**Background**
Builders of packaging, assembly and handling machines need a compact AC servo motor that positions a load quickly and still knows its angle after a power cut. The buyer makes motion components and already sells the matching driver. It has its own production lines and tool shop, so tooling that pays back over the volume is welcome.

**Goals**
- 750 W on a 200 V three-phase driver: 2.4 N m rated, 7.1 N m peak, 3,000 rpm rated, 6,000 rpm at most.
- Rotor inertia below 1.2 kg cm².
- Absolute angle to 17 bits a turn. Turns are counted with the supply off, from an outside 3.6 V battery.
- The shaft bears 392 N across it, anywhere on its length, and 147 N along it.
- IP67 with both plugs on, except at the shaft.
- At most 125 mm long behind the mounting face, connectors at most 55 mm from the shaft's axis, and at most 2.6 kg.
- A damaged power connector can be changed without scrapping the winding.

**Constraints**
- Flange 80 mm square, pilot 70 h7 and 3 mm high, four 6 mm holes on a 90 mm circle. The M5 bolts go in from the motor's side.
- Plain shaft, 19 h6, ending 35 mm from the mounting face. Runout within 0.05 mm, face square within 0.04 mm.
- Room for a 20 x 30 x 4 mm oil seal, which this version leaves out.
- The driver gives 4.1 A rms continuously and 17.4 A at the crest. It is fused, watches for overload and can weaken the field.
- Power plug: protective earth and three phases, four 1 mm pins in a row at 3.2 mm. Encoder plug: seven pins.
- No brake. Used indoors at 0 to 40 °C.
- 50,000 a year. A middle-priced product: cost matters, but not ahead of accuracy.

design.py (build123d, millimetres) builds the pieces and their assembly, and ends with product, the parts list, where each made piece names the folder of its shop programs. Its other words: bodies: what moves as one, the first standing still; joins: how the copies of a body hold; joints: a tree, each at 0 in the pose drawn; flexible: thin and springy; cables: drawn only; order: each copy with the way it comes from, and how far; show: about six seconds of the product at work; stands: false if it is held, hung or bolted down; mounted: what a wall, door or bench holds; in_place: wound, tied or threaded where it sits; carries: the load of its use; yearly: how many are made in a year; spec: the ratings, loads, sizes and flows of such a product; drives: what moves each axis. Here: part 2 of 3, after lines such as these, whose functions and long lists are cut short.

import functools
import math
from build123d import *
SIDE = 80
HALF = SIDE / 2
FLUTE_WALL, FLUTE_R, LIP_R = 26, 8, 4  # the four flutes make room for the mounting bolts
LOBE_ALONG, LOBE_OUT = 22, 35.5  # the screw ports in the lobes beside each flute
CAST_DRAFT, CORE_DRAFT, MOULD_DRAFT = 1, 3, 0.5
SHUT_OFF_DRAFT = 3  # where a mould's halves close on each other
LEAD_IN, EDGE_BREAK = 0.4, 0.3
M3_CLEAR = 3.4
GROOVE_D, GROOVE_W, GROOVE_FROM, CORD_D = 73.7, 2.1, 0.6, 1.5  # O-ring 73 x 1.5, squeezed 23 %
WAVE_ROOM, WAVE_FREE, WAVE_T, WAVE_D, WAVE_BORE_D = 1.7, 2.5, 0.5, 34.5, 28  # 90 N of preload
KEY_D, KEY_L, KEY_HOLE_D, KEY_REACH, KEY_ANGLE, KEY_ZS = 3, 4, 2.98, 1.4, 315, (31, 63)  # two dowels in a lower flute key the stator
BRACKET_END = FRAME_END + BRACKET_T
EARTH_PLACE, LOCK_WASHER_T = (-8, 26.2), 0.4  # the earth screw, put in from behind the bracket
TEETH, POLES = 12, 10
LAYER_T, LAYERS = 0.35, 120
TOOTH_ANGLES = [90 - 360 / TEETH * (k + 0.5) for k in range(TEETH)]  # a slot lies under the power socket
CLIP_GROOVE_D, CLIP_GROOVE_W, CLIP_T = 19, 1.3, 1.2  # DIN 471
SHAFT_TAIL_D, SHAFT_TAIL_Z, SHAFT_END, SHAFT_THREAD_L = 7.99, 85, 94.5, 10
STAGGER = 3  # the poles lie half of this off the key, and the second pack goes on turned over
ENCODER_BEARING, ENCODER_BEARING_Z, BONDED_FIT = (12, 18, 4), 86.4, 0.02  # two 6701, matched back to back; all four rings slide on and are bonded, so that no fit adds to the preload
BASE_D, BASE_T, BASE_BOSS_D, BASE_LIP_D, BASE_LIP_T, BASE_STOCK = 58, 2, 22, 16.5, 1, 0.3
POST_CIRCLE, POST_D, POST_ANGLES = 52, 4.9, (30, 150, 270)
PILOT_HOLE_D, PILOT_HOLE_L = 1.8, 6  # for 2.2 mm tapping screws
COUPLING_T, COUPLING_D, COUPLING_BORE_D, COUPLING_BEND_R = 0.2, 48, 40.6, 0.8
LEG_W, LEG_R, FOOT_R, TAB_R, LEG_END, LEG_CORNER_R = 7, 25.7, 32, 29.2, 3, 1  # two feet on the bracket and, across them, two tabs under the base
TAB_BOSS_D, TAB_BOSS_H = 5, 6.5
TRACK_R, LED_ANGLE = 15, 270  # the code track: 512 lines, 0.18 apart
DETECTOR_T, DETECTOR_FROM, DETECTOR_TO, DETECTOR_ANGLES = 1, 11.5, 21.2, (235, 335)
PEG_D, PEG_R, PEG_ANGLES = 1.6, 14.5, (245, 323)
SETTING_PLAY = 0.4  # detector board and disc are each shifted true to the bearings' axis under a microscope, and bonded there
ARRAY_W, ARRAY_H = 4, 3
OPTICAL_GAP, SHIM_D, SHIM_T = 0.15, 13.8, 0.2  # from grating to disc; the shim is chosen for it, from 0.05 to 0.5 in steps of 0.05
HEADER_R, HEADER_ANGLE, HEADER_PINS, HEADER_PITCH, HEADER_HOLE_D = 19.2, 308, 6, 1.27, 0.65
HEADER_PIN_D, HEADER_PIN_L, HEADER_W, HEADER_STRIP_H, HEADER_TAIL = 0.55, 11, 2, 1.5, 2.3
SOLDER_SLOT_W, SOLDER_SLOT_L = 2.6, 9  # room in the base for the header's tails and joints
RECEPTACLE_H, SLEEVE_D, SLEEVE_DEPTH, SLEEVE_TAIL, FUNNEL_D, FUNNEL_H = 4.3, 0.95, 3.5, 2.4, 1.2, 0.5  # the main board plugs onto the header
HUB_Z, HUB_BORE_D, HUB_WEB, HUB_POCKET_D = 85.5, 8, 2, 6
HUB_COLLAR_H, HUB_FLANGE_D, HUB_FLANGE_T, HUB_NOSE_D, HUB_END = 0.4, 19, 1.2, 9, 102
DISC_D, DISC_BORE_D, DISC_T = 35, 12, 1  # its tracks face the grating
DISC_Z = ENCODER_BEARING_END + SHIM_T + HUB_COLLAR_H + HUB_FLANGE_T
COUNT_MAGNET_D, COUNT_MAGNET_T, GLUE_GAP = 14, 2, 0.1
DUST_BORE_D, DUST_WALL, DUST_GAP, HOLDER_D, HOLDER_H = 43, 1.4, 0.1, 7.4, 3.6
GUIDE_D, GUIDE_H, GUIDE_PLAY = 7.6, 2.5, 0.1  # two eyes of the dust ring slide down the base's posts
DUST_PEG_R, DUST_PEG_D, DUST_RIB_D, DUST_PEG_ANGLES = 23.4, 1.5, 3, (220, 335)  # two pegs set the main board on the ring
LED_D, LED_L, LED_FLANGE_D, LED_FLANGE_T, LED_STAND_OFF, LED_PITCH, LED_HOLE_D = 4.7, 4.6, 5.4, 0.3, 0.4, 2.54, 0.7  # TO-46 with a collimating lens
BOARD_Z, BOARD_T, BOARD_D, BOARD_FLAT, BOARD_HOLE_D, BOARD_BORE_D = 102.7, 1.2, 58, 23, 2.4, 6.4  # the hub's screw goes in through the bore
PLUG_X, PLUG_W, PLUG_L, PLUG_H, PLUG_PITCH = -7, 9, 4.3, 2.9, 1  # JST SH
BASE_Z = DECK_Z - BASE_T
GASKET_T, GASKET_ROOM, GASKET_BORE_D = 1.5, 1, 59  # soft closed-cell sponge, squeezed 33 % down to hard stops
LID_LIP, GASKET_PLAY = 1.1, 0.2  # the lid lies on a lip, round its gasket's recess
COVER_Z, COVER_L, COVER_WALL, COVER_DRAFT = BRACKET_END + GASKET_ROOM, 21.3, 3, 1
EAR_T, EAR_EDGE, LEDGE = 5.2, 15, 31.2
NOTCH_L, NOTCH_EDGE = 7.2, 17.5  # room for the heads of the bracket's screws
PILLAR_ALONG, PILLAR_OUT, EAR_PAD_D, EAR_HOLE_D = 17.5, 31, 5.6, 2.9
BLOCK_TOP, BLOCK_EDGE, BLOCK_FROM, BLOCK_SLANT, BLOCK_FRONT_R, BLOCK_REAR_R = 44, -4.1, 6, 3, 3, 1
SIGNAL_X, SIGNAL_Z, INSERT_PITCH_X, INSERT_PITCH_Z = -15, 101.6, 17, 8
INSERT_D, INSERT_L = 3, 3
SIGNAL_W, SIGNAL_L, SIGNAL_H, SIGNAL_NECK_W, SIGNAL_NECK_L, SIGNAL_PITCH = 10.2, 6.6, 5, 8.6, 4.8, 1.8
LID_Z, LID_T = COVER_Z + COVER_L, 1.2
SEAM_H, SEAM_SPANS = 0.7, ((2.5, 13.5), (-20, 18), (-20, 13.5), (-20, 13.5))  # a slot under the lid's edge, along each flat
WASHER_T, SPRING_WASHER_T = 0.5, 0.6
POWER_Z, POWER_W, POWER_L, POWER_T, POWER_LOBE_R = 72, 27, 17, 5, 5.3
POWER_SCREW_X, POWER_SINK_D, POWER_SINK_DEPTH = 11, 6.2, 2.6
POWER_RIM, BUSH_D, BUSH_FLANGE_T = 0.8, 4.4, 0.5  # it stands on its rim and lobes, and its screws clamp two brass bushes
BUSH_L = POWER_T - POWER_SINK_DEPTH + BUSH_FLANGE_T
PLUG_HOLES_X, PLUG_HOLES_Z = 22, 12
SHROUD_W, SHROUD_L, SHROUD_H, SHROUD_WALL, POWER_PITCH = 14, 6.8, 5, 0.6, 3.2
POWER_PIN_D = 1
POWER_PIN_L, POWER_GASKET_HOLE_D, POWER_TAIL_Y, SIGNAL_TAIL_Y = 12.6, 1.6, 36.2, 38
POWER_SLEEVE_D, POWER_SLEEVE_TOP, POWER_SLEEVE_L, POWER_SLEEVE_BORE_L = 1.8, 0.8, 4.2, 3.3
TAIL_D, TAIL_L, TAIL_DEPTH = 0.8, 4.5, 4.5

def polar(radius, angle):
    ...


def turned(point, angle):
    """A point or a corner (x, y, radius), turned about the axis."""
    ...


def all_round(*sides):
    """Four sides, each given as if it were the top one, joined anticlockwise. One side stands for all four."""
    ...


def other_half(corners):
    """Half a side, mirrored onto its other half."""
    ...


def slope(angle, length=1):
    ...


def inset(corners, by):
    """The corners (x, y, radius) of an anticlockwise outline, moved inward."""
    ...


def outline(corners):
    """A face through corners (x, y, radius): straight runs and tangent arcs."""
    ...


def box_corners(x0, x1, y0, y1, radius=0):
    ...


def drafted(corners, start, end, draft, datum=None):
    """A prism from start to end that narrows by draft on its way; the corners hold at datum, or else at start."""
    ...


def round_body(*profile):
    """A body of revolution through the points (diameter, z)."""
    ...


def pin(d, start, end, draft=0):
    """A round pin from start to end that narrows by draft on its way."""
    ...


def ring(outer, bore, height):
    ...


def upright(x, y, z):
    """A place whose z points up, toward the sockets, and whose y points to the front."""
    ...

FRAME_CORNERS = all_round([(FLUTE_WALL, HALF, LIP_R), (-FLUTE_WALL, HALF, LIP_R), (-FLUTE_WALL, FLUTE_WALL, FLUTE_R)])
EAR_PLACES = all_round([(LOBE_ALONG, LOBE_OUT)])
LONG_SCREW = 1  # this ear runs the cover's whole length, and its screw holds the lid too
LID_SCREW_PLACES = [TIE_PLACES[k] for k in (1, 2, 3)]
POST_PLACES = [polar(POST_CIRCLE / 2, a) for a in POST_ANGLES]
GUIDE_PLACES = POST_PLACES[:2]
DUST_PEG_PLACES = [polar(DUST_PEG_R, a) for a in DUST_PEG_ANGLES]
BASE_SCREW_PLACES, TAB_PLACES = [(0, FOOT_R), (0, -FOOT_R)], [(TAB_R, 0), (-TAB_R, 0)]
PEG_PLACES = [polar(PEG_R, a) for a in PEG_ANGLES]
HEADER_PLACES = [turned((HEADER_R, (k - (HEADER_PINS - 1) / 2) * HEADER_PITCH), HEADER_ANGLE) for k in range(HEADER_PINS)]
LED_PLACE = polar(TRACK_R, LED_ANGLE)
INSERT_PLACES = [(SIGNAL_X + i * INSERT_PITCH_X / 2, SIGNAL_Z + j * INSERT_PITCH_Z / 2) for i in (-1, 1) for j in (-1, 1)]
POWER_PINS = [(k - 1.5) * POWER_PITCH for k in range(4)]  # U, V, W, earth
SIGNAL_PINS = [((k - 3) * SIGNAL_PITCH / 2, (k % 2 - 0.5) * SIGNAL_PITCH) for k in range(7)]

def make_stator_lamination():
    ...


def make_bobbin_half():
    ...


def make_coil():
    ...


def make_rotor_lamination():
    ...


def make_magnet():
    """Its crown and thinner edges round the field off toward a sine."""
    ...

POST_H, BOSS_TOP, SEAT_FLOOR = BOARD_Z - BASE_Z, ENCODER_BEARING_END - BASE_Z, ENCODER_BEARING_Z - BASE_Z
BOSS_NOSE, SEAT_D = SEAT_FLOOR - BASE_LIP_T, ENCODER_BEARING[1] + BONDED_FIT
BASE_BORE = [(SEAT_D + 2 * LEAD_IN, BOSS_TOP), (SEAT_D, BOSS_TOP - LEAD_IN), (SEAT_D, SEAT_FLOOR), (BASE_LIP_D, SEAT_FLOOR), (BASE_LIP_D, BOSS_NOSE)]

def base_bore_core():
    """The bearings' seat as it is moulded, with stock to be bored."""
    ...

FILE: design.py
@functools.cache
def base_moulding():
    """The encoder base as it leaves the mould; z = 0 is the underside of its plate."""
    with BuildPart() as base:
        add(pin(BASE_D, 0, BASE_T, COVER_DRAFT))
        with Locations((0, BOARD_FLAT + 5)):
            Box(BASE_D, 10, 2 * BASE_T, mode=Mode.SUBTRACT)
        add(pin(BASE_BOSS_D, 0, BOSS_NOSE, MOULD_DRAFT))
        fillet(base.edges().filter_by(GeomType.CIRCLE).filter_by_position(Axis.Z, 0, 0).sort_by(SortBy.RADIUS)[0], BASE_T / 2)
        add(pin(BASE_BOSS_D, BASE_T, BOSS_TOP, MOULD_DRAFT))
        add(base_bore_core(), mode=Mode.SUBTRACT)
        with Locations(*POST_PLACES):
            top = POST_D - slope(MOULD_DRAFT, 2 * (POST_H - BASE_T))
            add(round_body((0, BASE_T), (POST_D, BASE_T), (top, POST_H - LEAD_IN), (top - LEAD_IN, POST_H), (0, POST_H)))
            add(pin(PILOT_HOLE_D + 0.05, POST_H, POST_H - PILOT_HOLE_L, MOULD_DRAFT), mode=Mode.SUBTRACT)
        with Locations(*TAB_PLACES):
            add(pin(TAB_BOSS_D, 0, TAB_BOSS_H, COVER_DRAFT))
            add(pin(PILOT_HOLE_D + 0.05, 0, TAB_BOSS_H, MOULD_DRAFT), mode=Mode.SUBTRACT)
        with Locations(*PEG_PLACES):
            add(pin(PEG_D - SETTING_PLAY, BASE_T, BASE_T + DETECTOR_T, 2))
        slot = box_corners(HEADER_R - SOLDER_SLOT_W / 2, HEADER_R + SOLDER_SLOT_W / 2, -SOLDER_SLOT_L / 2, SOLDER_SLOT_L / 2, 1.2)
        add(drafted(slot, BASE_T, 0, COVER_DRAFT), rotation=(0, 0, HEADER_ANGLE), mode=Mode.SUBTRACT)
    return base.part


def make_encoder_base():
    with BuildPart() as base:
        add(base_moulding())
        add(round_body((0, BOSS_TOP), *BASE_BORE, (0, BOSS_NOSE)), mode=Mode.SUBTRACT)
    return base.part


LEG_H = (BASE_Z - BRACKET_END - COUPLING_T) / 2
COUPLING_LEGS = [(0, 1, TAB_R, BOARD_HOLE_D), (90, -1, FOOT_R, EAR_HOLE_D), (180, 1, TAB_R, BOARD_HOLE_D), (270, -1, FOOT_R, EAR_HOLE_D)]  # angle, up or down, screw, hole


def coupling_leg(way, screw_r, hole_d):
    """A leg along x, cranked up or down from the middle plane of the ring."""
    t, inner, outer = COUPLING_T / 2, COUPLING_BEND_R, COUPLING_BEND_R + COUPLING_T
    root, end = (COUPLING_D + COUPLING_BORE_D) / 4, screw_r + LEG_END
    section = [(root, -t, 0), (LEG_R + t, -t, outer), (LEG_R + t, LEG_H - t, inner), (end, LEG_H - t, 0), (end, LEG_H + t, 0), (LEG_R - t, LEG_H + t, outer), (LEG_R - t, t, inner), (root, t, 0)]
    with BuildPart() as leg:
        extrude(Plane.XZ * outline([(x, way * z, radius) for x, z, radius in section]), LEG_W / 2, both=True)
        fillet(leg.edges().filter_by(Axis.Z).group_by(Axis.X)[-1], LEG_CORNER_R)
        with Locations((screw_r, 0)):
            add(pin(hole_d, 0, 2 * way * LEG_H), mode=Mode.SUBTRACT)
    return leg.part


def make_stator_coupling():
    """Stiff against turning, soft along and across the shaft: the feet's legs give along y, the tabs' along x, and the ring along z. z = 0 is the underside of the ring."""
    with BuildPart() as coupling:
        add(ring(COUPLING_D, COUPLING_BORE_D, COUPLING_T))
        for angle, *leg in COUPLING_LEGS:
            add(Rot(0, 0, angle) * Pos(0, 0, COUPLING_T / 2) * coupling_leg(*leg))
    return coupling.part


DUST_H = POST_H - BASE_T - DUST_GAP
HOLDER_TOP = -LED_STAND_OFF - LED_FLANGE_T
HOLDER_FOOT = HOLDER_TOP - HOLDER_H


def make_dust_ring():
    """z = 0 lies on the main board, and the ring reaches forward to the base."""
    lean, low, outside = 2 * slope(COVER_DRAFT), HOLDER_FOOT, DUST_BORE_D + 2 * DUST_WALL
    with BuildPart() as dust:
        add(round_body((DUST_BORE_D + lean * (DUST_H + low), -DUST_H), (outside, -DUST_H), (outside - lean * DUST_H, 0), (DUST_BORE_D - lean * low, 0), (DUST_BORE_D, low)))
        with Locations(LED_PLACE):
            add(pin(HOLDER_D, low, HOLDER_TOP, MOULD_DRAFT))
        add(drafted(box_corners(TRACK_R, (DUST_BORE_D + DUST_WALL) / 2, -DUST_WALL, DUST_WALL), low, HOLDER_TOP, MOULD_DRAFT), rotation=(0, 0, LED_ANGLE))
        with Locations(LED_PLACE):
            add(round_body((0, HOLDER_TOP), (LED_D + LEAD_IN, HOLDER_TOP), (LED_D + GLUE_GAP, HOLDER_TOP - LEAD_IN), (LED_D + 0.04, low), (0, low)), mode=Mode.SUBTRACT)
        with Locations(*GUIDE_PLACES):
            bore, foot = POST_D + GUIDE_PLAY, -DUST_H
            add(pin(GUIDE_D, foot, foot + GUIDE_H, COVER_DRAFT))
            add(round_body((0, foot), (bore + LEAD_IN, foot), (bore + 0.04, foot + LEAD_IN), (bore, foot + GUIDE_H), (0, foot + GUIDE_H)), mode=Mode.SUBTRACT)
        with Locations(*DUST_PEG_PLACES):
            add(pin(DUST_RIB_D, -DUST_H, 0, MOULD_DRAFT))
            add(round_body((0, 0), (DUST_PEG_D, 0), (DUST_PEG_D - 0.02, BOARD_T - LEAD_IN), (DUST_PEG_D - LEAD_IN, BOARD_T), (0, BOARD_T)))
    return dust.part


def make_detector_board():
    with BuildPart() as board:
        with BuildSketch():
            Circle(DETECTOR_TO)
            Circle(DETECTOR_FROM, mode=Mode.SUBTRACT)
            Polygon((0, 0), polar(SIDE, DETECTOR_ANGLES[0]), polar(SIDE, DETECTOR_ANGLES[1]), align=None, mode=Mode.INTERSECT)
            for places, d in ((PEG_PLACES, PEG_D), (HEADER_PLACES, HEADER_HOLE_D)):
                with Locations(*places):
                    Circle(d / 2, mode=Mode.SUBTRACT)
        extrude(amount=DETECTOR_T)
    return board.part


LED_LEAD_PLACES = [(LED_PLACE[0] + way * LED_PITCH / 2, LED_PLACE[1]) for way in (-1, 1)]


def make_main_board():
    with BuildPart() as board:
        with BuildSketch():
            Circle(BOARD_D / 2)
            with Locations((0, BOARD_FLAT + 5)):
                Rectangle(BOARD_D, 10, mode=Mode.SUBTRACT)
            Circle(BOARD_BORE_D / 2, mode=Mode.SUBTRACT)
            for places, d in ((POST_PLACES, BOARD_HOLE_D), (DUST_PEG_PLACES, DUST_PEG_D + GLUE_GAP), (HEADER_PLACES, HEADER_HOLE_D), (LED_LEAD_PLACES, LED_HOLE_D)):
                with Locations(*places):
                    Circle(d / 2, mode=Mode.SUBTRACT)
        extrude(amount=BOARD_T)
    return board.part


HUB_L, HUB_BORE_L, HUB_SEAT = HUB_END - HUB_Z, SHAFT_END - HUB_Z, DISC_Z - HUB_Z
HUB_D, DISC_SEAT_D, HUB_SHOULDER = ENCODER_BEARING[0] - BONDED_FIT, DISC_BORE_D - SETTING_PLAY, HUB_SEAT - HUB_FLANGE_T - HUB_COLLAR_H
HUB_FRONT = [(HUB_D - 2 * LEAD_IN, 0), (HUB_D, LEAD_IN), (HUB_D, HUB_SHOULDER), (SHIM_D, HUB_SHOULDER), (SHIM_D, HUB_SEAT - HUB_FLANGE_T), (HUB_FLANGE_D, HUB_SEAT - HUB_FLANGE_T)]
HUB_REAR = [(HUB_NOSE_D - 2 * LEAD_IN, HUB_L), (HUB_NOSE_D, HUB_L - LEAD_IN), (HUB_NOSE_D, HUB_L - COUNT_MAGNET_T), (DISC_SEAT_D - 2 * LEAD_IN, HUB_L - COUNT_MAGNET_T),
            (DISC_SEAT_D, HUB_L - COUNT_MAGNET_T - LEAD_IN), (DISC_SEAT_D, HUB_SEAT), (HUB_FLANGE_D, HUB_SEAT)]
HUB_BORE = [(HUB_BORE_D + 2 * LEAD_IN, 0), (HUB_BORE_D, LEAD_IN), (HUB_BORE_D, HUB_BORE_L)]


def make_encoder_hub():
    """Of ferritic stainless steel, which grows with heat about as its bearings and the glass disc do."""
    with BuildPart() as hub:
        add(round_body((0, HUB_BORE_L), *HUB_BORE[::-1], *HUB_FRONT, *HUB_REAR[::-1], (0, HUB_L)))
        with Locations((0, 0, HUB_L)):
            CounterBoreHole(M3_CLEAR / 2, HUB_POCKET_D / 2, HUB_L - HUB_BORE_L - HUB_WEB)
    return hub.part


# ---------------------------------------------------------------- encoder cover
# Each side is given as the top one, from +x to -x: first the half with the ear, then the half over the bracket's screw.
FLUTE = [(-FLUTE_WALL, FLUTE_WALL, FLUTE_R)]
PLAIN_EAR, PLAIN_TIE = [(FLUTE_WALL, HALF, LIP_R)], [(-FLUTE_WALL, HALF, LIP_R)]
CUT_EAR = [(FLUTE_WALL + 3, FLUTE_WALL, 4), (FLUTE_WALL, LEDGE, 2), (EAR_EDGE, LEDGE, 3), (EAR_EDGE, HALF, 1.2)]
EAR_ENDS = [PLAIN_EAR if k == LONG_SCREW else CUT_EAR for k in range(4)]
EAR_FLUTES = [FLUTE if (k + 1) % 4 == LONG_SCREW else [] for k in range(4)]
COVER_CORNERS = all_round(*[EAR_ENDS[k] + PLAIN_TIE + EAR_FLUTES[k] for k in range(4)])
LID_CORNERS = inset(COVER_CORNERS, slope(COVER_DRAFT, COVER_L) - 0.1)
NOTCH_CORNERS = [(-NOTCH_EDGE, LEDGE, 3.5), (-NOTCH_EDGE, HALF, 1.5), (3 - NOTCH_EDGE, HALF + 0.6, 0), (3 - NOTCH_EDGE, HALF + 2, 0),
                 (-FLUTE_WALL - 3.5, HALF + 2, 0), (-FLUTE_WALL - 3.5, LEDGE - 3, 0), (-FLUTE_WALL - 0.3, LEDGE, 2)]
BLOCK_CORNERS = [(BLOCK_EDGE, -COVER_L - 0.2, BLOCK_REAR_R), (BLOCK_EDGE, -BLOCK_FROM, BLOCK_FRONT_R), (-FLUTE_WALL, -BLOCK_FROM, BLOCK_FRONT_R), (-FLUTE_WALL, -COVER_L - 0.2, BLOCK_REAR_R)]
# The room inside the cover, and its narrower mouth between the notches
INNER, INNER_LEDGE = HALF - COVER_WALL, LEDGE - COVER_WALL
ROOM_EAR = [(FLUTE_WALL - COVER_WALL, INNER_LEDGE, 2), (EAR_EDGE - COVER_WALL, INNER_LEDGE, 2), (EAR_EDGE - COVER_WALL, INNER, 1)]
ROOM_PILLAR = [(-PILLAR_ALONG, INNER, 1), (-PILLAR_ALONG, PILLAR_OUT, 3), (COVER_WALL - FLUTE_WALL, PILLAR_OUT, 1), (COVER_WALL - FLUTE_WALL, INNER_LEDGE, 1)]
ROOM_OPEN = [(COVER_WALL - FLUTE_WALL, INNER, 2), (COVER_WALL - FLUTE_WALL, INNER_LEDGE, 1)]
ROOM_CORNERS = all_round(*[(other_half(ROOM_PILLAR) if k == LONG_SCREW else ROOM_EAR) + (ROOM_PILLAR if k else ROOM_OPEN) for k in range(4)])
MOUTH_LONG = [(FLUTE_WALL - COVER_WALL, PILLAR_OUT - 1, 1), (PILLAR_ALONG - 1, PILLAR_OUT - 1, 3), (PILLAR_ALONG - 1, INNER, 1)]
MOUTH_NOTCH = [(COVER_WALL - NOTCH_EDGE, INNER, 1), (COVER_WALL - NOTCH_EDGE, INNER_LEDGE - 0.5, 4), (COVER_WALL - FLUTE_WALL, INNER_LEDGE - 0.5, 1)]
MOUTH_CORNERS = inset(all_round(*[(MOUTH_LONG if k == LONG_SCREW else ROOM_EAR) + MOUTH_NOTCH for k in range(4)]), 0.2)
ROOM_FROM = NOTCH_L + COVER_WALL
# The lid's gasket follows the rim and passes inside the four screws
SCREW_ISLAND = 1.2
ISLAND = [(SCREW_ISLAND - LOBE_ALONG, HALF, 0.5), (SCREW_ISLAND - LOBE_ALONG, LOBE_OUT - SCREW_ISLAND, 1), (-FLUTE_WALL, LOBE_OUT - SCREW_ISLAND, 0.5)]
RIM_CORNERS = all_round(*[(other_half(ISLAND) if k == LONG_SCREW else CUT_EAR) + (ISLAND if k else PLAIN_TIE) + [(x, y, r - 1.5) for x, y, r in EAR_FLUTES[k]] for k in range(4)])
LID_GASKET_CORNERS = inset(RIM_CORNERS, LID_LIP + GASKET_PLAY)


def cover_notches():
    """Three corners are notched from the front. The fourth is cut back from end to end, and the socket's block stands in it."""
    return [drafted(NOTCH_CORNERS, 0, COVER_L, 0)] + [Rot(0, 0, 90 * k) * drafted(NOTCH_CORNERS, 0, NOTCH_L, SHUT_OFF_DRAFT) for k in (1, 2, 3)]


def cover_mouth():
    return drafted(MOUTH_CORNERS, 0, ROOM_FROM, MOULD_DRAFT)


def cover_room():
    return drafted(ROOM_CORNERS, COVER_L, ROOM_FROM, MOULD_DRAFT)

def make_encoder_cover():
    """z = 0 is the face that presses on the gasket."""
    with BuildPart() as block:
        add(upright(0, 0, 0) * drafted(BLOCK_CORNERS, LEDGE - 1, BLOCK_TOP, MOULD_DRAFT))
        split(bisect_by=Plane.XY.offset(COVER_L), keep=Keep.BOTTOM)
        with BuildSketch(Plane.YZ):
            Polygon((BLOCK_TOP - BLOCK_SLANT, BLOCK_FROM), (BLOCK_TOP + 1, BLOCK_FROM), (BLOCK_TOP + 1, BLOCK_FROM + BLOCK_SLANT + 1), align=None)
        extrude(amount=HALF, both=True, mode=Mode.SUBTRACT)
    with BuildPart() as cover:
        add(drafted(COVER_CORNERS, 0, COVER_L, COVER_DRAFT))
        add(drafted(inset(FRAME_CORNERS, 0.05), 0, EAR_T, COVER_DRAFT))  # the ears
        add(cover_notches(), mode=Mode.SUBTRACT)
        add(block.part)
        add(cover_mouth(), mode=Mode.SUBTRACT)
        add(cover_room(), mode=Mode.SUBTRACT)
        add(drafted(inset(RIM_CORNERS, LID_LIP), COVER_L, COVER_L - GASKET_ROOM, CORE_DRAFT), mode=Mode.SUBTRACT)
        for k, span in enumerate(SEAM_SPANS):
            add(drafted(box_corners(*span, HALF - 2 * LID_LIP, HALF + 1), COVER_L, COVER_L - SEAM_H, CORE_DRAFT), rotation=(0, 0, 90 * k), mode=Mode.SUBTRACT)
        # hard stops beside the front gasket
        with Locations(*EAR_PLACES):
            add(pin(EAR_PAD_D, 0, -GASKET_ROOM, 5))
            add(pin(EAR_HOLE_D + 0.1, -GASKET_ROOM, EAR_T, MOULD_DRAFT), mode=Mode.SUBTRACT)
        with Locations(EAR_PLACES[LONG_SCREW]):
            add(pin(EAR_HOLE_D + 0.2, COVER_L, EAR_T, MOULD_DRAFT), mode=Mode.SUBTRACT)
        with Locations(*LID_SCREW_PLACES):
            add(pin(PILOT_HOLE_D + 0.05, COVER_L, ROOM_FROM, MOULD_DRAFT), mode=Mode.SUBTRACT)
        # the encoder socket's window and the holes of its four inserts
        add(upright(SIGNAL_X, 0, SIGNAL_Z - COVER_Z) * drafted(box_corners(-SIGNAL_NECK_W / 2, SIGNAL_NECK_W / 2, -SIGNAL_NECK_L / 2, SIGNAL_NECK_L / 2, 0.6), BLOCK_TOP, INNER - 1, MOULD_DRAFT, INNER - 1), mode=Mode.SUBTRACT)
        for x, z in INSERT_PLACES:
            add(upright(x, BLOCK_TOP, z - COVER_Z) * pin(INSERT_D, 0, -INSERT_L - 1), mode=Mode.SUBTRACT)
    return cover.part


def make_lid():
    with BuildPart() as lid:
        with BuildSketch():
            add(outline(LID_CORNERS))
            with Locations(*LID_SCREW_PLACES):
                Circle(BOARD_HOLE_D / 2, mode=Mode.SUBTRACT)
            with Locations(EAR_PLACES[LONG_SCREW]):
                Circle(EAR_HOLE_D / 2, mode=Mode.SUBTRACT)
        extrude(amount=LID_T)
    return lid.part


# The front gasket is cut back round the cover's hard stops and their screws
EAR_STOP_ROOM = EAR_PAD_D / 2 + 2 * GASKET_PLAY
COVER_GASKET_CORNERS = all_round([(FLUTE_WALL - 1, LEDGE + 1.2, 0.5), (LOBE_ALONG - EAR_STOP_ROOM, LEDGE + 1.2, 2), (LOBE_ALONG - EAR_STOP_ROOM, HALF, 0.5),
                                  (-NOTCH_EDGE, HALF, 0.5), (-NOTCH_EDGE, LEDGE, 3.5), (-FLUTE_WALL, LEDGE, 0.5)])


def gasket(corners, opening):
    with BuildPart() as sheet:
        with BuildSketch():
            add(outline(corners))
            add(outline(opening), mode=Mode.SUBTRACT)
        extrude(amount=GASKET_T)
    return sheet.part


GASKET_OPENING = all_round([(way * slope(180 / 8, GASKET_BORE_D / 2), GASKET_BORE_D / 2, 12) for way in (1, -1)])  # a rounded octagon
# The front gasket's opening reaches out round the coupling's feet
COVER_GASKET_OPENING = [turned(corner, angle) for angle in (0, 180) for corner in (
    (GASKET_BORE_D / 2, slope(180 / 8, GASKET_BORE_D / 2), 12), (LEG_W, FOOT_R + LEG_END + 0.7, 4), (-LEG_W, FOOT_R + LEG_END + 0.7, 4), (-GASKET_BORE_D / 2, slope(180 / 8, GASKET_BORE_D / 2), 12))]
# The socket's gasket lies in its recess, over the terminal block and the frame round it. Each pin has a hole of its own, and the screws stay outside
POWER_GASKET_X, POWER_GASKET_Y, BUSH_ROOM = POWER_W / 2 - POWER_RIM - GASKET_PLAY, POWER_L / 2 - POWER_RIM - GASKET_PLAY, BUSH_D / 2 + GASKET_PLAY
POWER_GASKET_CORNERS = [turned(corner, angle) for angle in (0, 180) for corner in (
    (POWER_GASKET_X, -POWER_GASKET_Y, 1), (POWER_GASKET_X, -BUSH_ROOM, 0.5), (POWER_SCREW_X - BUSH_ROOM, -BUSH_ROOM, BUSH_ROOM - 0.1), (POWER_SCREW_X - BUSH_ROOM, BUSH_ROOM, BUSH_ROOM - 0.1),
    (POWER_GASKET_X, BUSH_ROOM, 0.5), (POWER_GASKET_X, POWER_GASKET_Y, 1))]


def make_cover_gasket():
    return gasket(COVER_GASKET_CORNERS, COVER_GASKET_OPENING)


def make_lid_gasket():
    return gasket(LID_GASKET_CORNERS, GASKET_OPENING)


def make_socket_gasket():
    with BuildPart() as sheet:
        with BuildSketch():
            add(outline(POWER_GASKET_CORNERS))
            with Locations(*[(x, 0) for x in POWER_PINS]):
                Circle(POWER_GASKET_HOLE_D / 2, mode=Mode.SUBTRACT)
        extrude(amount=GASKET_T)
    return sheet.part


# ---------------------------------------------------------------- bought parts
def make_power_socket():
    """z = 0 lies on the frame."""
    top = POWER_T
    with BuildPart() as socket:
        with BuildSketch():
            RectangleRounded(POWER_W, POWER_L, 1.8)
            with GridLocations(2 * POWER_SCREW_X, 0, 2, 1):
                Circle(POWER_LOBE_R)
        extrude(amount=POWER_T)
        fillet(socket.edges().group_by(Axis.Z)[-1], 0.3)
        with BuildSketch(Plane.XY.offset(top)):
            RectangleRounded(SHROUD_W, SHROUD_L, 0.7)
        extrude(amount=SHROUD_H)
        with BuildSketch(Plane.XY.offset(top + SHROUD_H)):
            Rectangle(SHROUD_W - 2 * SHROUD_WALL, SHROUD_L - 2 * SHROUD_WALL)
        extrude(amount=-SHROUD_H - 1, mode=Mode.SUBTRACT)
        with Locations((0, 0.5 - SHROUD_L / 2 + SHROUD_WALL, top + SHROUD_H / 2 - 1)):  # keys the plug
            Box(1, 1, SHROUD_H)
        with BuildSketch(Plane.XY.offset(top)):  # slots for the plug's gasket
            with GridLocations(0, SHROUD_L + 2, 1, 2):
                SlotOverall(SHROUD_W + 1.5, 1)
        extrude(amount=-1.5, mode=Mode.SUBTRACT)
        with BuildSketch():  # the recess for its own gasket
            RectangleRounded(POWER_W - 2 * POWER_RIM, POWER_L - 2 * POWER_RIM, 1)
        extrude(amount=GASKET_ROOM, mode=Mode.SUBTRACT)
        with Locations((0, 0, top)):
            with GridLocations(2 * POWER_SCREW_X, 0, 2, 1):
                add(pin(POWER_SINK_D, 0, -POWER_SINK_DEPTH), mode=Mode.SUBTRACT)
                add(pin(BUSH_D, 0, -top), mode=Mode.SUBTRACT)
            with GridLocations(PLUG_HOLES_X, PLUG_HOLES_Z, 2, 2):
                add(pin(2.3, 0, GASKET_ROOM + 0.5 - top), mode=Mode.SUBTRACT)
        with Locations(*[(x, 0) for x in POWER_PINS]):
            add(pin(POWER_PIN_D, 0, top), mode=Mode.SUBTRACT)
    return socket.part


def make_socket_bush():
    under = BUSH_L - BUSH_FLANGE_T
    return round_body((2.7, 0), (BUSH_D, 0), (BUSH_D, under), (POWER_SINK_D, under), (POWER_SINK_D, BUSH_L), (2.7, BUSH_L))


def contact(d, length):
    with BuildPart() as piece:
        add(pin(d, 0, length))
        fillet(piece.edges().group_by(Axis.Z)[-1], 0.4 * d)
    return piece.part


def make_power_contact():
    with BuildPart() as piece:
        add(pin(POWER_PIN_D, 0, POWER_PIN_L))
        fillet(piece.edges().filter_by(GeomType.CIRCLE), 0.4 * POWER_PIN_D)
    return piece.part


def make_power_sleeve():
    """A closed sleeve with a spring clip inside and a solder tail across its foot; z = 0 is its mouth."""
    with BuildPart() as sleeve:
        add(round_body((POWER_PIN_D + 0.2, 0), (POWER_SLEEVE_D, 0), (POWER_SLEEVE_D, -POWER_SLEEVE_L), (0, -POWER_SLEEVE_L), (0, -POWER_SLEEVE_BORE_L),
                       (POWER_PIN_D, -POWER_SLEEVE_BORE_L), (POWER_PIN_D, -0.3)))
        add(Pos(0, -POWER_PIN_D / 2 - 0.1, POWER_SLEEVE_TOP - TAIL_DEPTH) * Rot(90, 0, 0) * contact(TAIL_D, TAIL_L - POWER_PIN_D / 2 - 0.1))
    return sleeve.part


def make_key_dowel():
    with BuildPart() as dowel:
        add(pin(KEY_D, 0, KEY_L))
        chamfer(dowel.edges().filter_by(GeomType.CIRCLE), 0.3)
    return dowel.part


def make_encoder_socket():
    """z = 0 lies on the cover's block."""
    with BuildPart() as socket:
        with BuildSketch():
            RectangleRounded(SIGNAL_W, SIGNAL_L, 0.5)
        extrude(amount=SIGNAL_H)
        with BuildSketch():
            RectangleRounded(SIGNAL_NECK_W - 0.1, SIGNAL_NECK_L - 0.1, 0.6)
        extrude(amount=-4)
        with BuildSketch(Plane.XY.offset(SIGNAL_H)) as mouth:
            Rectangle(SIGNAL_W - 2 * SHROUD_WALL, SIGNAL_L - 2 * SHROUD_WALL)
            chamfer(mouth.vertices().group_by(Axis.Y)[-1], 1.2)  # keys the plug
        extrude(amount=0.5 - SIGNAL_H, mode=Mode.SUBTRACT)
        with Locations(*SIGNAL_PINS):
            add(pin(0.5, -4, 1), mode=Mode.SUBTRACT)
    return socket.part


def make_signal_contact():
    return contact(0.5, 9.8)


def make_board_plug():
    """The harness's keyed plug in its header; the wires enter from +y."""
    with BuildPart() as plug:
        Box(PLUG_W, PLUG_L, PLUG_H, align=(Align.CENTER, Align.MAX, Align.MIN))
        with Locations((0, 0, PLUG_H / 2)):
            Box(PLUG_W - 1, 1.5, PLUG_H - 0.8, align=(Align.CENTER, Align.MIN, Align.CENTER))
    return plug.part


def contact_strip(hole_d, height):
    with BuildPart() as strip:
        with BuildSketch():
            Rectangle(HEADER_W, HEADER_PINS * HEADER_PITCH)
            with GridLocations(0, HEADER_PITCH, 1, HEADER_PINS):
                Circle(hole_d / 2, mode=Mode.SUBTRACT)
        extrude(amount=height)
    return strip.part


def make_header_strip():
    return contact_strip(HEADER_PIN_D, HEADER_STRIP_H)


def make_header_pin():
    return contact(HEADER_PIN_D, HEADER_PIN_L)


def make_receptacle():
    with BuildPart() as strip:
        add(contact_strip(SLEEVE_D, RECEPTACLE_H))
        with GridLocations(0, HEADER_PITCH, 1, HEADER_PINS):
            add(round_body((0, 0), (FUNNEL_D, 0), (SLEEVE_D, FUNNEL_H), (0, FUNNEL_H)), mode=Mode.SUBTRACT)
    return strip.part


def make_receptacle_contact():
    """A sleeve with a solder tail; z = 0 is its mouth."""
    body = RECEPTACLE_H - FUNNEL_H
    return round_body((SLEEVE_D - 0.1, 0), (SLEEVE_D, 0), (SLEEVE_D, body), (HEADER_PIN_D, body), (HEADER_PIN_D, body + SLEEVE_TAIL), (0, body + SLEEVE_TAIL),
                      (0, SLEEVE_DEPTH), (HEADER_PIN_D, SLEEVE_DEPTH), (HEADER_PIN_D, 0.3))


def make_photodiode_array():
    with BuildPart() as array:
        Box(ARRAY_W, ARRAY_W, ARRAY_H - 0.5, align=(Align.CENTER, Align.CENTER, Align.MIN))
        with BuildSketch(Plane.XY.offset(ARRAY_H - 0.5)):  # the fixed grating
            Rectangle(ARRAY_W - 1, ARRAY_W - 1)
        extrude(amount=0.5)
    return array.part


def make_led():
    """A metal can whose lens turns the chip's light into a parallel beam, wider than the grating."""
    rim, lens_r = LED_L - 1, LED_D / 2 - 0.15
    with BuildPart() as led:
        with BuildSketch(Plane.XZ):
            with BuildLine():
                Polyline((0, LED_L), (0, 0), (LED_FLANGE_D / 2, 0), (LED_FLANGE_D / 2, LED_FLANGE_T), (LED_D / 2, LED_FLANGE_T), (LED_D / 2, rim), (lens_r, rim))
                TangentArc((0, LED_L), (lens_r, rim), tangent=(1, 0))
            make_face()
        revolve(axis=Axis.Z)
        with GridLocations(LED_PITCH, 0, 2, 1):
            add(pin(0.45, 0, -LED_STAND_OFF - BOARD_T - 1))
    return led.part


def make_code_disc():
    return ring(DISC_D, DISC_BORE_D, DISC_T)


def make_gap_shim():
    return ring(SHIM_D, ENCODER_BEARING[0] + GLUE_GAP, SHIM_T)


def make_count_magnet():
    return ring(COUNT_MAGNET_D, HUB_NOSE_D + GLUE_GAP, COUNT_MAGNET_T)


def bearing_rings(bore, outside, width):
    """Inner and outer ring of a sealed ball bearing; the row of balls and the seals count with the outer one."""
    split, pitch_r, ball_r = bore + 0.32 * (outside - bore), (bore + outside) / 4, 0.15 * (outside - bore)
    with BuildPart() as inner:
        add(ring(split, bore, width))
        chamfer(inner.edges().filter_by(GeomType.CIRCLE).sort_by(SortBy.RADIUS)[:2], 0.3)
        with Locations((0, 0, width / 2)):
            Torus(pitch_r, ball_r + 0.01, mode=Mode.SUBTRACT)
    with BuildPart() as outer:
        add(ring(outside, split + 0.5, width))
        chamfer(outer.edges().filter_by(GeomType.CIRCLE).sort_by(SortBy.RADIUS)[-2:], 0.3)
        with Locations((0, 0, width / 2)):
            Torus(pitch_r, ball_r)
    return inner.part, outer.part


def make_wave_washer():
    """Three waves, drawn at their free height."""
    mean, rise = (WAVE_D + WAVE_BORE_D) / 4, (WAVE_FREE - WAVE_T) / 2
    with BuildPart() as wave:
        for angle in range(0, 121, 10):
            with BuildSketch(Plane.XZ.rotated((0, 0, angle))):
                with Locations((mean, rise * math.sin(math.radians(3 * angle)))):
                    Rectangle((WAVE_D - WAVE_BORE_D) / 2, WAVE_T)
        loft()
    with BuildPart() as washer:
        with PolarLocations(0, 3):
            add(wave.part)
    return washer.part


def make_circlip():
    with BuildPart() as clip:
        with BuildSketch():
            with Locations((0, -0.6)):
                Circle(CLIP_GROOVE_D / 2 + 2)
            with Locations((2.7, 11), (-2.7, 11)):
                Circle(2)
                Circle(1, mode=Mode.SUBTRACT)
            Circle(CLIP_GROOVE_D / 2, mode=Mode.SUBTRACT)
            with Locations((0, 11)):
                Rectangle(1.8, 6, mode=Mode.SUBTRACT)
        extrude(amount=CLIP_T)
    return clip.part


def o_ring(inside, outside):
    """Between the two diameters that squeeze it."""
    with BuildPart() as seal:
        Torus((inside + outside) / 4, CORD_D / 2)
    return seal.part


def make_lock_washer():
    with BuildPart() as washer:
        with BuildSketch():
            Circle(3)
            Circle(1.6, mode=Mode.SUBTRACT)
            with PolarLocations(3, 6):
                Rectangle(1.2, 1, mode=Mode.SUBTRACT)
        extrude(amount=LOCK_WASHER_T)
    return washer.part


def make_spring_washer():
    """Drawn pressed flat, as it sits."""
    with BuildPart() as washer:
        add(ring(5.1, 2.6, SPRING_WASHER_T))
        Box(3, 0.4, SPRING_WASHER_T, align=(Align.MIN, Align.CENTER, Align.MIN), mode=Mode.SUBTRACT)
    return washer.part


def make_insert():
    return round_body((2, 0), (INSERT_D, 0), (INSERT_D, -INSERT_L), (2, -INSERT_L))


def shank(d, length):
    return round_body((0, 0), (d, 0), (d, 0.12 * d - length), (0.76 * d, -length), (0, -length))


def socket_screw(d, length, head_d, head_h, key, edge):
    with BuildPart() as screw:
        add(pin(head_d, 0, head_h))
        fillet(screw.edges().group_by(Axis.Z)[-1], edge)
        add(shank(d, length))
        with BuildSketch(Plane.XY.offset(head_h)):
            RegularPolygon(key / 2, 6, major_radius=False)
        extrude(amount=-0.55 * head_h, mode=Mode.SUBTRACT)
    return screw.part


def pan_screw(d, length, head_d, head_h, pointed=False):
    with BuildPart() as screw:
        add(pin(head_d, 0, head_h))
        fillet(screw.edges().group_by(Axis.Z)[-1], 0.55 * head_h)
        add(round_body((0, 0), (d, 0), (d, 0.8 * d - length), (0.2 * d, -length), (0, -length)) if pointed else shank(d, length))
        with BuildSketch(Plane.XY.offset(head_h)):
            Rectangle(0.55 * head_d, 0.12 * head_d)
            Rectangle(0.12 * head_d, 0.55 * head_d)
        extrude(amount=-0.55 * head_h, mode=Mode.SUBTRACT)
    return screw.part


# ---------------------------------------------------------------- the product
def world(x, y, z):
    return [z, x, y + HALF]


def heading(x, y, z):
    return [z, x, y]


def copies(name, count, first=1):
    return [f"{name}-{k}" for k in range(first, first + count)]


def put(names, way=None, travel=40):
    names = [names] if isinstance(names, str) else names
    return {"put": names, "from": way, "travel": travel} if way else {"put": names}


FRONT, REAR, UP, DOWN, NEAR = [-1, 0, 0], [1, 0, 0], [0, 0, 1], [0, 0, -1], [0, -1, 0]
PACK = LAYERS // 2
STACKS = [[*copies("Stator lamination", LAYERS - 1, k * (LAYERS - 1) + 1), f"Stator end lamination-{k + 1}"] for k in range(TEETH)]
PACKS = [[*copies("Rotor lamination", PACK - 1, k * (PACK - 1) + 1), f"Rotor end lamination-{k + 1}"] for k in range(2)]
MAGNETS = copies("Magnet", 2 * POLES)
MAGNET_ANGLES = [way * STAGGER / 2 + k * 360 / POLES for way in (-1, 1) for k in range(POLES)]
TERMINAL_PINS, POWER_SLEEVES = copies("Terminal pin", 2 * TEETH), copies("Power sleeve", len(POWER_PINS))
ENCODER_INNERS, ENCODER_OUTERS = copies("Encoder bearing inner", 2), copies("Encoder bearing outer", 2)


def stacked(name, sheets, way):
    """The die itself presses each blank onto the one before, and gives a finished stack, which is handled as one part."""
    return {"group": name, "steps": [put(sheets[0]), *[put(sheet, way, 5) for sheet in sheets[1:]]]}


def segment_steps(k):
    liners = [put(f"Slot liner-{2 * k + n}", heading(*polar(1, TOOTH_ANGLES[k] + side), 0), 10) for n, side in ((1, 90), (2, -90))]
    return [stacked(f"stack {k + 1}", STACKS[k], REAR), put(f"@stack {k + 1}"), *liners, put(f"Bobbin half-{2 * k + 1}", REAR, 30), put(f"Bobbin half-{2 * k + 2}", FRONT, 30),
            put(TERMINAL_PINS[2 * k:2 * k + 2], REAR, 10), {"put": [f"Coil-{k + 1}"], "in_place": "wound"}]  # from pin to pin; neighbouring coils are wound in opposite senses


# Supply rails, all from the servo driver in its cabinet:
#   U, V, W: three-phase, 200 V class, 4.1 A rms rated, 17.4 A crest for seconds. Power contacts 1 to 3 > power sleeves > connection ring > terminal pins > 12 coils in star.
#   Protective earth: power contact 4 > power sleeve > two tracks inside the ring > earth tab > its own screw and toothed washer in the rear bracket > bare end faces > frame and flange.
#   The power side has no loose lead: the socket unplugs from outside, and the earth screw is reached under the encoder cover.
#   Encoder: 5 V, 70 mA, and a 3.6 V battery, 20 uA, for the turn count. Signal contacts > harness > main board > socket strip > header > detector board; the LED is soldered to the main board.
#   The harness also carries the RS-485 pair and the shield. The motor has no brake, fan, fuse or stop button: the driver is fused, limits the current and cuts the torque.
CABLES = [
    *[{"d": 0.6, "finish": f"{colour} plastic", "through": [["housing", world(SIGNAL_X + x, SIGNAL_TAIL_Y, SIGNAL_Z - y), heading(0, -1, 0)],
                                                            ["housing", world(PLUG_X + (k - 3) * PLUG_PITCH, BOARD_FLAT + 1, BOARD_Z + BOARD_T + PLUG_H / 2), heading(0, -1, 0)]]}
      for k, ((x, y), colour) in enumerate(zip(SIGNAL_PINS, ("white", "black", "red", "pink", "blue", "purple", "green")))],
]

POWER_UNIT, SIGNAL_UNIT = "motor power socket, 4 pins, 250 V 6 A, 18 A peak, IP67", "encoder socket, 7 pins, 30 V 1 A, IP67"
HEADER_UNIT, HEADER = "pin header 1 x 6, 1.27 mm", ["Header strip-1", *copies("Header pin", HEADER_PINS)]
RECEPTACLE_UNIT, RECEPTACLE = "socket strip 1 x 6, 1.27 mm", ["Receptacle-1", *copies("Receptacle contact", HEADER_PINS)]
ENCODER_BEARING_UNIT = "sealed ball bearing 6701, 12 x 18 x 4, matched for back-to-back preload of 20 N"
product = {
    "name": "AC servo motor, 750 W, 80 mm flange",
    "yearly": 50000,
    "pieces": {
        "Front flange": {"folder": "front_flange", "material": "aluminium A380", "finish": "aluminium"},
        "Frame": {"folder": "frame", "material": "aluminium 6063-T6", "finish": "aluminium"},
        "Rear bracket": {"folder": "rear_bracket", "material": "aluminium A380", "finish": "aluminium"},
        "Bearing retainer": {"folder": "bearing_retainer", "material": "structural steel S355", "finish": "zinc steel"},
        "Label": {"folder": "label", "material": "PET", "finish": "#dfe3e3 plastic"},
        "Stator lamination": {"folder": "stator_lamination", "material": "electrical steel M270-35A", "finish": "steel"},
        "Stator end lamination": {"folder": "stator_end_lamination", "material": "electrical steel M270-35A", "finish": "steel"},
        "Terminal block": {"folder": "terminal_block", "material": "PBT-GF30 V0", "finish": "black plastic"},
        "Bobbin half": {"folder": "bobbin_half", "material": "PBT-GF30 V0", "finish": "white plastic"},
        "Connection ring": {"folder": "connection_ring", "material": "FR4", "finish": "green plastic"},
        "Earth tab": {"folder": "earth_tab", "material": "brass C260", "finish": "tin"},
        "Shaft": {"folder": "shaft", "material": "steel C45", "finish": "steel"},
        "Rotor lamination": {"folder": "rotor_lamination", "material": "electrical steel M270-35A", "finish": "steel"},
        "Rotor end lamination": {"folder": "rotor_end_lamination", "material": "electrical steel M270-35A", "finish": "steel"},
        "Balance ring": {"folder": "balance_ring", "material": "brass C360", "finish": "brass"},
        "Encoder hub": {"folder": "encoder_hub", "material": "stainless steel 430", "finish": "stainless steel"},
        "Encoder base": {"folder": "encoder_base", "material": "PPS-GF40", "finish": "#4a3b2c plastic"},
        "Stator coupling": {"folder": "stator_coupling", "material": "stainless spring steel 301", "finish": "stainless steel"},
        "Dust ring": {"folder": "dust_ring", "material": "PBT-GF30", "finish": "black plastic"},
        "Detector board": {"folder": "detector_board", "material": "FR4", "finish": "green plastic"},
        "Main board": {"folder": "main_board", "material": "FR4", "finish": "green plastic"},
        "Encoder cover": {"folder": "encoder_cover", "material": "PBT-GF30 V0", "finish": "#2e3032 plastic"},
        "Lid": {"folder": "lid", "material": "steel DC01", "finish": "#2e3032 paint"},
        # The three gaskets are closed-cell silicone sponge
        "Cover gasket": {"folder": "cover_gasket", "material": "foam", "finish": "black rubber"},
        "Lid gasket": {"folder": "lid_gasket", "material": "foam", "finish": "black rubber"},
        "Socket gasket": {"folder": "socket_gasket", "material": "foam", "finish": "black rubber"},
        "Coil": {"bought": "enamelled copper winding wire 0.71 mm, class H, 47 turns", "material": "copper", "finish": "copper", "grams": 19},
        "Slot liner": {"bought": "PEN slot insulation film 0.125 mm, class F", "material": "PET", "finish": "white plastic"},
        "Terminal pin": {"bought": "bobbin terminal pin 1 x 7, knurled foot, tinned", "material": "brass", "finish": "tin"},
        "Stator resin": {"bought": "epoxy potting resin, class F", "material": "epoxy", "finish": "#c98f3a plastic", "grams": 50},
        "Key dowel": {"bought": "ISO2338 3x4"},
        "Magnet": {"bought": "sintered NdFeB arc magnet N48SH, nickel plated", "material": "NdFeB", "finish": "chrome", "grams": 5.4},
        "Magnet wrap": {"bought": "glass fibre and epoxy banding tape", "material": "glass fibre", "finish": "#cfd6a8 plastic", "grams": 2},
        "Front bearing inner": {"bought": "BEARING 6004", "grams": 24},
        "Front bearing outer": {"bought": "BEARING 6004", "grams": 45},
        "Rear bearing inner": {"bought": "BEARING 6202", "grams": 15},
        "Rear bearing outer": {"bought": "BEARING 6202", "grams": 30},
        "Encoder bearing inner": {"bought": ENCODER_BEARING_UNIT, "material": "bearing steel 100Cr6", "finish": "steel", "grams": 1.1},
        "Encoder bearing outer": {"bought": ENCODER_BEARING_UNIT, "material": "bearing steel 100Cr6", "finish": "steel", "grams": 2},
        "Gap shim": {"bought": "inner ring shim 12 x 13.8 x 0.2", "material": "stainless steel 304", "finish": "stainless steel"},
        "Wave washer": {"bought": "bearing preload wave washer 28 x 34.5 x 0.5, 2.5 high", "material": "spring steel", "finish": "blackened steel", "flexible": True},
        "Circlip": {"bought": "circlip DIN 471 20 x 1.2", "material": "spring steel", "finish": "blackened steel", "flexible": True},
        "O-ring": {"bought": "ORING 73x1.5", "material": "rubber NBR"},
        "Creep ring": {"bought": "ORING 35x1.5", "material": "rubber FKM"},
        "Code disc": {"bought": "glass code disc 35 x 12 x 1, chrome tracks", "material": "glass", "finish": "clear"},
        "Count magnet": {"bought": "NdFeB ring magnet 14 x 9 x 2, two poles across", "material": "NdFeB", "finish": "chrome", "grams": 1.4},
        "Photodiode array": {"bought": "encoder photodiode array with grating and amplifiers, 3.3 V", "finish": "black plastic", "grams": 0.2},
        "LED": {"bought": "collimated infrared encoder LED, TO-46 with glass lens, 850 nm, +-3 degrees, 50 mA", "finish": "nickel", "grams": 0.3},
        "Header strip": {"bought": HEADER_UNIT, "material": "PA6-GF30", "finish": "black plastic"},
        "Header pin": {"bought": HEADER_UNIT, "material": "brass", "finish": "gold"},
        "Receptacle": {"bought": RECEPTACLE_UNIT, "material": "PA6-GF30", "finish": "black plastic"},
        "Receptacle contact": {"bought": RECEPTACLE_UNIT, "material": "phosphor bronze", "finish": "gold"},
        "Board plug": {"bought": "JST SH header with plug, 7 ways", "finish": "white plastic", "grams": 0.3},
        "Power socket": {"bought": POWER_UNIT, "material": "PBT-GF30 V0", "finish": "#3a3d40 plastic"},
        "Power contact": {"bought": POWER_UNIT, "material": "brass", "finish": "gold"},
        "Socket bush": {"bought": POWER_UNIT, "material": "brass", "finish": "nickel"},
        "Power sleeve": {"bought": "right-angle pin receptacle for 1 mm pins, knurled, 8 A", "material": "phosphor bronze", "finish": "gold"},
        "Encoder socket": {"bought": SIGNAL_UNIT, "material": "PBT-GF30 V0", "finish": "#3a3d40 plastic"},
        "Signal contact": {"bought": SIGNAL_UNIT, "material": "brass", "finish": "gold"},
        "Insert": {"bought": "INSERT M2x3", "finish": "brass"},
        "Front screw": {"bought": "ISO4762 M4x16", "finish": "blackened steel"},
        "Rear screw": {"bought": "low head cap screw DIN 7984 M4x12", "material": "steel", "finish": "blackened steel",
                       "threads": [{"male": True, "d": 4, "pitch": 0.7, "from": [0, 0, 0], "to": [0, 0, -12]}]},
        "Retainer screw": {"bought": "ISO7380 M3x8"},
        "Hub screw": {"bought": "ISO4762 M3x10"},
        "Earth screw": {"bought": "ISO7380 M3x8", "finish": "zinc steel"},
        "Lock washer": {"bought": "toothed lock washer DIN 6797 A3.2", "material": "spring steel", "finish": "zinc steel"},
        "Base screw": {"bought": "ISO7045 M2.5x6"},
        "Socket screw": {"bought": "ISO7045 M2.5x6", "finish": "chrome"},
        "Ear screw": {"bought": "ISO7045 M2.5x10", "finish": "blackened steel"},
        "Long screw": {"bought": "ISO7045 M2.5x30", "finish": "blackened steel"},
        "Washer": {"bought": "ISO7089 M2.5", "finish": "blackened steel"},
        "Spring washer": {"bought": "spring lock washer DIN 127 B2.5", "material": "spring steel", "finish": "blackened steel"},
        "Board screw": {"bought": "TAPPING 2.2x6.5"},
        "Coupling screw": {"bought": "TAPPING 2.2x6.5"},
        "Lid screw": {"bought": "TAPPING 2.2x9.5", "finish": "blackened steel"},
    },
    "bodies": {
        "housing": ["Front flange-1", "Frame-1", "Rear bracket-1"],
        "rotor": ["Shaft-1", *PACKS[0], *PACKS[1], *MAGNETS, "Magnet wrap-1", *copies("Balance ring", 2), "Front bearing inner-1", "Rear bearing inner-1", "Circlip-1",
                  "Encoder hub-1", *ENCODER_INNERS, "Gap shim-1", "Hub screw-1", "Code disc-1", "Count magnet-1"],
    },
    "joins": [
        # The interlocks line up the sheets of a stack, and the steel's self-bonding varnish, once baked, makes it solid.
        *[[a, b, "glue"] for stack in (*STACKS, *PACKS) for a, b in zip(stack, stack[1:])],
        # Tongues, grooves and the potting close the segments into a ring. The frame is shrunk over it on a film of heat-curing epoxy, and two dowels key it;
        *[[stack[0], "Frame-1", "glue"] for stack in STACKS],
        *[join for dowel in copies("Key dowel", len(KEY_ZS)) for join in ([dowel, "Frame-1", "press"], [dowel, "Stator resin-1", "glue"])],  # the resin, cast round them, seals their holes
        # Each bobbin half is pushed on over the liners, wound over, and bonded by the potting.
        *[[stack[end], f"Bobbin half-{2 * k + n}", "glue"] for k, stack in enumerate(STACKS) for n, end in ((1, -1), (2, 0))],
        *[[piece, "Stator resin-1", "glue"] for piece in (*(stack[0] for stack in STACKS), *copies("Coil", TEETH), *copies("Slot liner", 2 * TEETH), "Terminal block-1", "Connection ring-1", "Frame-1")],
        *[join for k, terminal in enumerate(TERMINAL_PINS) for join in ([terminal, f"Bobbin half-{k // 2 * 2 + 1}", "press"], [terminal, f"Coil-{k // 2 + 1}", "solder"])],
        *[[metal, "Connection ring-1", "solder"] for metal in (*TERMINAL_PINS, *POWER_SLEEVES, "Earth tab-1")],
        *[[sleeve, "Terminal block-1", "press"] for sleeve in POWER_SLEEVES],
        *[[piece, "Shaft-1", "press"] for piece in (PACKS[0][0], PACKS[1][0], *copies("Balance ring", 2), "Front bearing inner-1", "Rear bearing inner-1")],
        *[[magnet, piece, "glue"] for k, magnet in enumerate(MAGNETS) for piece in (f"Balance ring-{k // POLES + 1}", "Magnet wrap-1")],
        ["Circlip-1", "Shaft-1", "snap"],
        ["Code disc-1", "Encoder hub-1", "glue"], ["Count magnet-1", "Encoder hub-1", "glue"],
        *[[inner, "Encoder hub-1", "glue"] for inner in ENCODER_INNERS], *[[outer, "Encoder base-1", "glue"] for outer in ENCODER_OUTERS],
        ["Detector board-1", "Encoder base-1", "glue"], ["Dust ring-1", "Main board-1", "glue"],
        ["Photodiode array-1", "Detector board-1", "solder"], ["LED-1", "Main board-1", "solder"], ["Board plug-1", "Main board-1", "solder"],
        *[[header_pin, "Detector board-1", "solder"] for header_pin in HEADER[1:]],
        *[[sleeve, "Main board-1", "solder"] for sleeve in RECEPTACLE[1:]],
        *[[metal, unit[0], "press"] for unit in (HEADER, RECEPTACLE) for metal in unit[1:]],
        *[[socket_pin, "Encoder socket-1", "press"] for socket_pin in copies("Signal contact", len(SIGNAL_PINS))],
        *[[insert, "Encoder cover-1", "press"] for insert in copies("Insert", 4)],  # knurled and melted in
        ["Encoder socket-1", "Encoder cover-1", "glue"],
        ["Label-1", "Frame-1", "glue"],  # self-adhesive
        # A patch of thread locker, which a driver undoes, holds each machine screw that has no lock washer.
        *[[screw, tapped_piece, "glue"] for name, count, tapped_piece in (
            ("Hub screw", 1, "Shaft-1"), ("Retainer screw", 3, "Front flange-1"), ("Base screw", 2, "Rear bracket-1"), ("Ear screw", 3, "Rear bracket-1"),
            ("Front screw", 4, "Frame-1"), ("Rear screw", 4, "Frame-1"), ("Socket screw", 2, "Frame-1")) for screw in copies(name, count)],
    ],
    "joints": [{"name": "shaft", "type": "hinge", "on": "housing", "moves": "rotor", "at": world(0, 0, 0), "axis": REAR}],
    # 188 turns a phase in 1 T give 0.61 N m an ampere: 2.4 N m at 3.9 A, so 750 W at 3000 rpm, and 7.1 N m at 12.3 A, where the teeth saturate.
    "drives": [{"joint": "shaft", "by": ["Coil-1", "Magnet-1"], "rated": 2.4, "peak": 7.1, "speed": 6000 * 6, "brake": False}],
    "cables": CABLES,
    "order": [
        {"group": "stator", "steps": [
            step for k in range(TEETH) for step in ({"group": f"segment {k + 1}", "steps": segment_steps(k)}, put(f"@segment {k + 1}", REAR if k else None, 65))]},  # closed on a mandrel
        stacked("front pack", PACKS[0], REAR), stacked("rear pack", PACKS[1], FRONT),
        {"group": "rotor", "steps": [
            put("Shaft-1"), put("Balance ring-1", REAR, 75), put("@front pack", REAR, 75), put("@rear pack", REAR, 55),
            put("Balance ring-2", REAR), *[put(magnet, heading(*polar(1, angle), 0), 10) for magnet, angle in zip(MAGNETS, MAGNET_ANGLES)],
            {"put": ["Magnet wrap-1"], "in_place": "wound"},
            put(["Rear bearing inner-1", "Rear bearing outer-1"], REAR),
            {"group": "front bearing", "steps": [put(["Front bearing inner-1", "Front bearing outer-1"]), put("Bearing retainer-1", REAR, 10)]}, put("@front bearing", FRONT, 60),
            put("Circlip-1", FRONT, 45), put("Front flange-1", FRONT, 60), put(copies("Retainer screw", 3), REAR, 85), put("O-ring-1", REAR, 90)]},
        {"group": "rear shield", "steps": [put("Rear bracket-1"), put("Wave washer-1", FRONT, 15), put("Creep ring-1", FRONT, 15), put("O-ring-2", FRONT, 15)]},
        {"group": "terminals", "steps": [put("Terminal block-1"), put(POWER_SLEEVES, DOWN, 10)]},
        {"group": "ring", "steps": [put("Connection ring-1"), put("Earth tab-1", REAR, 10)]},  # soldered in a jig that sets its eye
        {"group": "detector", "steps": [put("Detector board-1"), put("Photodiode array-1", REAR, 10), put(HEADER, REAR, 15)]},
        # The hub stands on its flange, with the shim that the height of the grating over the base's seat asks for.
        # The inner rings slide on with retaining compound, and a weight on a sleeve holds them face to face against the shoulder until it has cured.
        {"group": "hub", "steps": [put("Encoder hub-1"), put("Gap shim-1", FRONT, 15), *[put([inner, outer], FRONT, 15) for inner, outer in zip(ENCODER_INNERS[::-1], ENCODER_OUTERS[::-1])]]},
        {"group": "board", "steps": [put("Main board-1"), put(RECEPTACLE, FRONT, 10), put("Board plug-1", REAR, 10)]},
        {"group": "light", "steps": [put("Dust ring-1"), put("LED-1", REAR, 10), put("@board", REAR, 10)]},  # the LED is soldered as it sits in its holder
        # The encoder is built and set on the bench. Nothing that is set here depends on a fit of the motor.
        {"group": "encoder", "steps": [
            put("Encoder base-1"), put("Stator coupling-1", FRONT, 15), put(copies("Coupling screw", 2), FRONT, 15),
            put("@detector", REAR, 20),  # its grating, in plain view, is set within 0.01 of the track's radius from the axis of the bearings' seat, and bonded
            put("@hub", REAR, 25),  # the outer rings slide into the seat without force, and are bonded there
            put("Code disc-1", REAR, 15),  # turned in these bearings and nudged until its track runs true within 0.002 (half a minute of arc), then bonded
            put("Count magnet-1", REAR, 10),
            put("@light", REAR, 20),  # the ring's eyes take the posts 7 mm before the header's pins enter
            put(copies("Board screw", 3), REAR, 15)]},  # what error is left is read against a master encoder and stored

        {"group": "cover", "steps": [put("Encoder cover-1"), put(copies("Insert", 4), UP, 10), put(["Encoder socket-1", *copies("Signal contact", 7)], UP, 15)]},
        put("Frame-1"), put(copies("Key dowel", len(KEY_ZS)), heading(*polar(1, KEY_ANGLE), 0), 10),
        put("@stator", REAR, 70),  # with the frame at 150 C; a groove of the rim takes the dowels
        put("@terminals", UP, 10), put("@ring", REAR, 10),  # the ring goes over 28 rigid pins, which are soldered from the open rear
        # The socket shuts the frame's wall for the potting: its gasket closes the window, and its screws plug their holes.
        # Their thread locker is a sealing grade for 150 C, laid all round the thread and set before the pour; release wax on their end faces keeps them free of the resin.
        put("Socket gasket-1", UP, 10), put(["Power socket-1", *copies("Power contact", 4), *copies("Socket bush", 2)], UP, 15), put(copies("Socket screw", 2), UP, 20),
        {"put": ["Stator resin-1"], "in_place": "poured"},  # rear end up, cured at 80 C; the potting tool's collar keeps the frame's register clean, and a pin of it centres the earth tab's eye
        put("@rotor", FRONT, 100), put(copies("Front screw", 4), FRONT, 25), put("@rear shield", REAR), put(copies("Rear screw", 4), REAR, 25),
        put("Lock washer-1", REAR, 10), put("Earth screw-1", REAR, 15),
        # The hub is tightened first, so that the coupling is fixed unstrained. The rotor is then locked by direct current, and the encoder stores that angle as its zero.
        put("@encoder", REAR, 20), put("Hub screw-1", REAR, 25), put(copies("Base screw", 2), REAR, 30),
        put("Cover gasket-1", REAR, 30), put("@cover", REAR, 30), put(copies("Ear screw", 3), REAR, 30),
        put("Lid gasket-1", REAR, 10), put("Lid-1", REAR, 10), put(copies("Lid screw", 3), REAR, 15), put("Washer-1", REAR, 10), put("Spring washer-1", REAR, 10), put("Long screw-1", REAR, 35),
        put("Label-1", NEAR, 10),
    ],
    "show": [{"move": {"shaft": 90}, "seconds": 0.7}, {"move": {"shaft": 180}, "seconds": 0.7}, {"move": {"shaft": 1440}, "seconds": 2.6, "steady": True}, {"move": {"shaft": 0}, "seconds": 2}],
    "carries": [{"on": ["Shaft-1"], "newtons": 392}, {"on": ["Shaft-1"], "newtons": 147, "way": REAR}],
    "stands": False,
    "mounted": ["Front flange-1"],
    # IP67 holds with both plugs on, and everywhere but at the shaft, which has no oil seal
    "spec": {"size": [147, 80, 90], "grams": 2300, "volts": 200, "watts": 750, "ip": 67, "mates": [["Front flange-1", "PCD 90"]], "loads": [{"joint": "shaft", "newton_metres": 7.1}]},
}

if __name__ == "__main__":
    MOTOR = Location(Plane(origin=world(0, 0, 0), x_dir=(0, 1, 0), z_dir=REAR))
    FLIP = Rot(180, 0, 0)

    def at(z, place=(0, 0), angle=0):
        return MOTOR * Pos(*place, z) * Rot(0, 0, angle)

    def on_top(x, y, z):
        return MOTOR * upright(x, y, z)

    stator_lamination, rotor_lamination, bobbin_half, coil, magnet = make_stator_lamination(), make_rotor_lamination(), make_bobbin_half(), make_coil(), make_magnet()
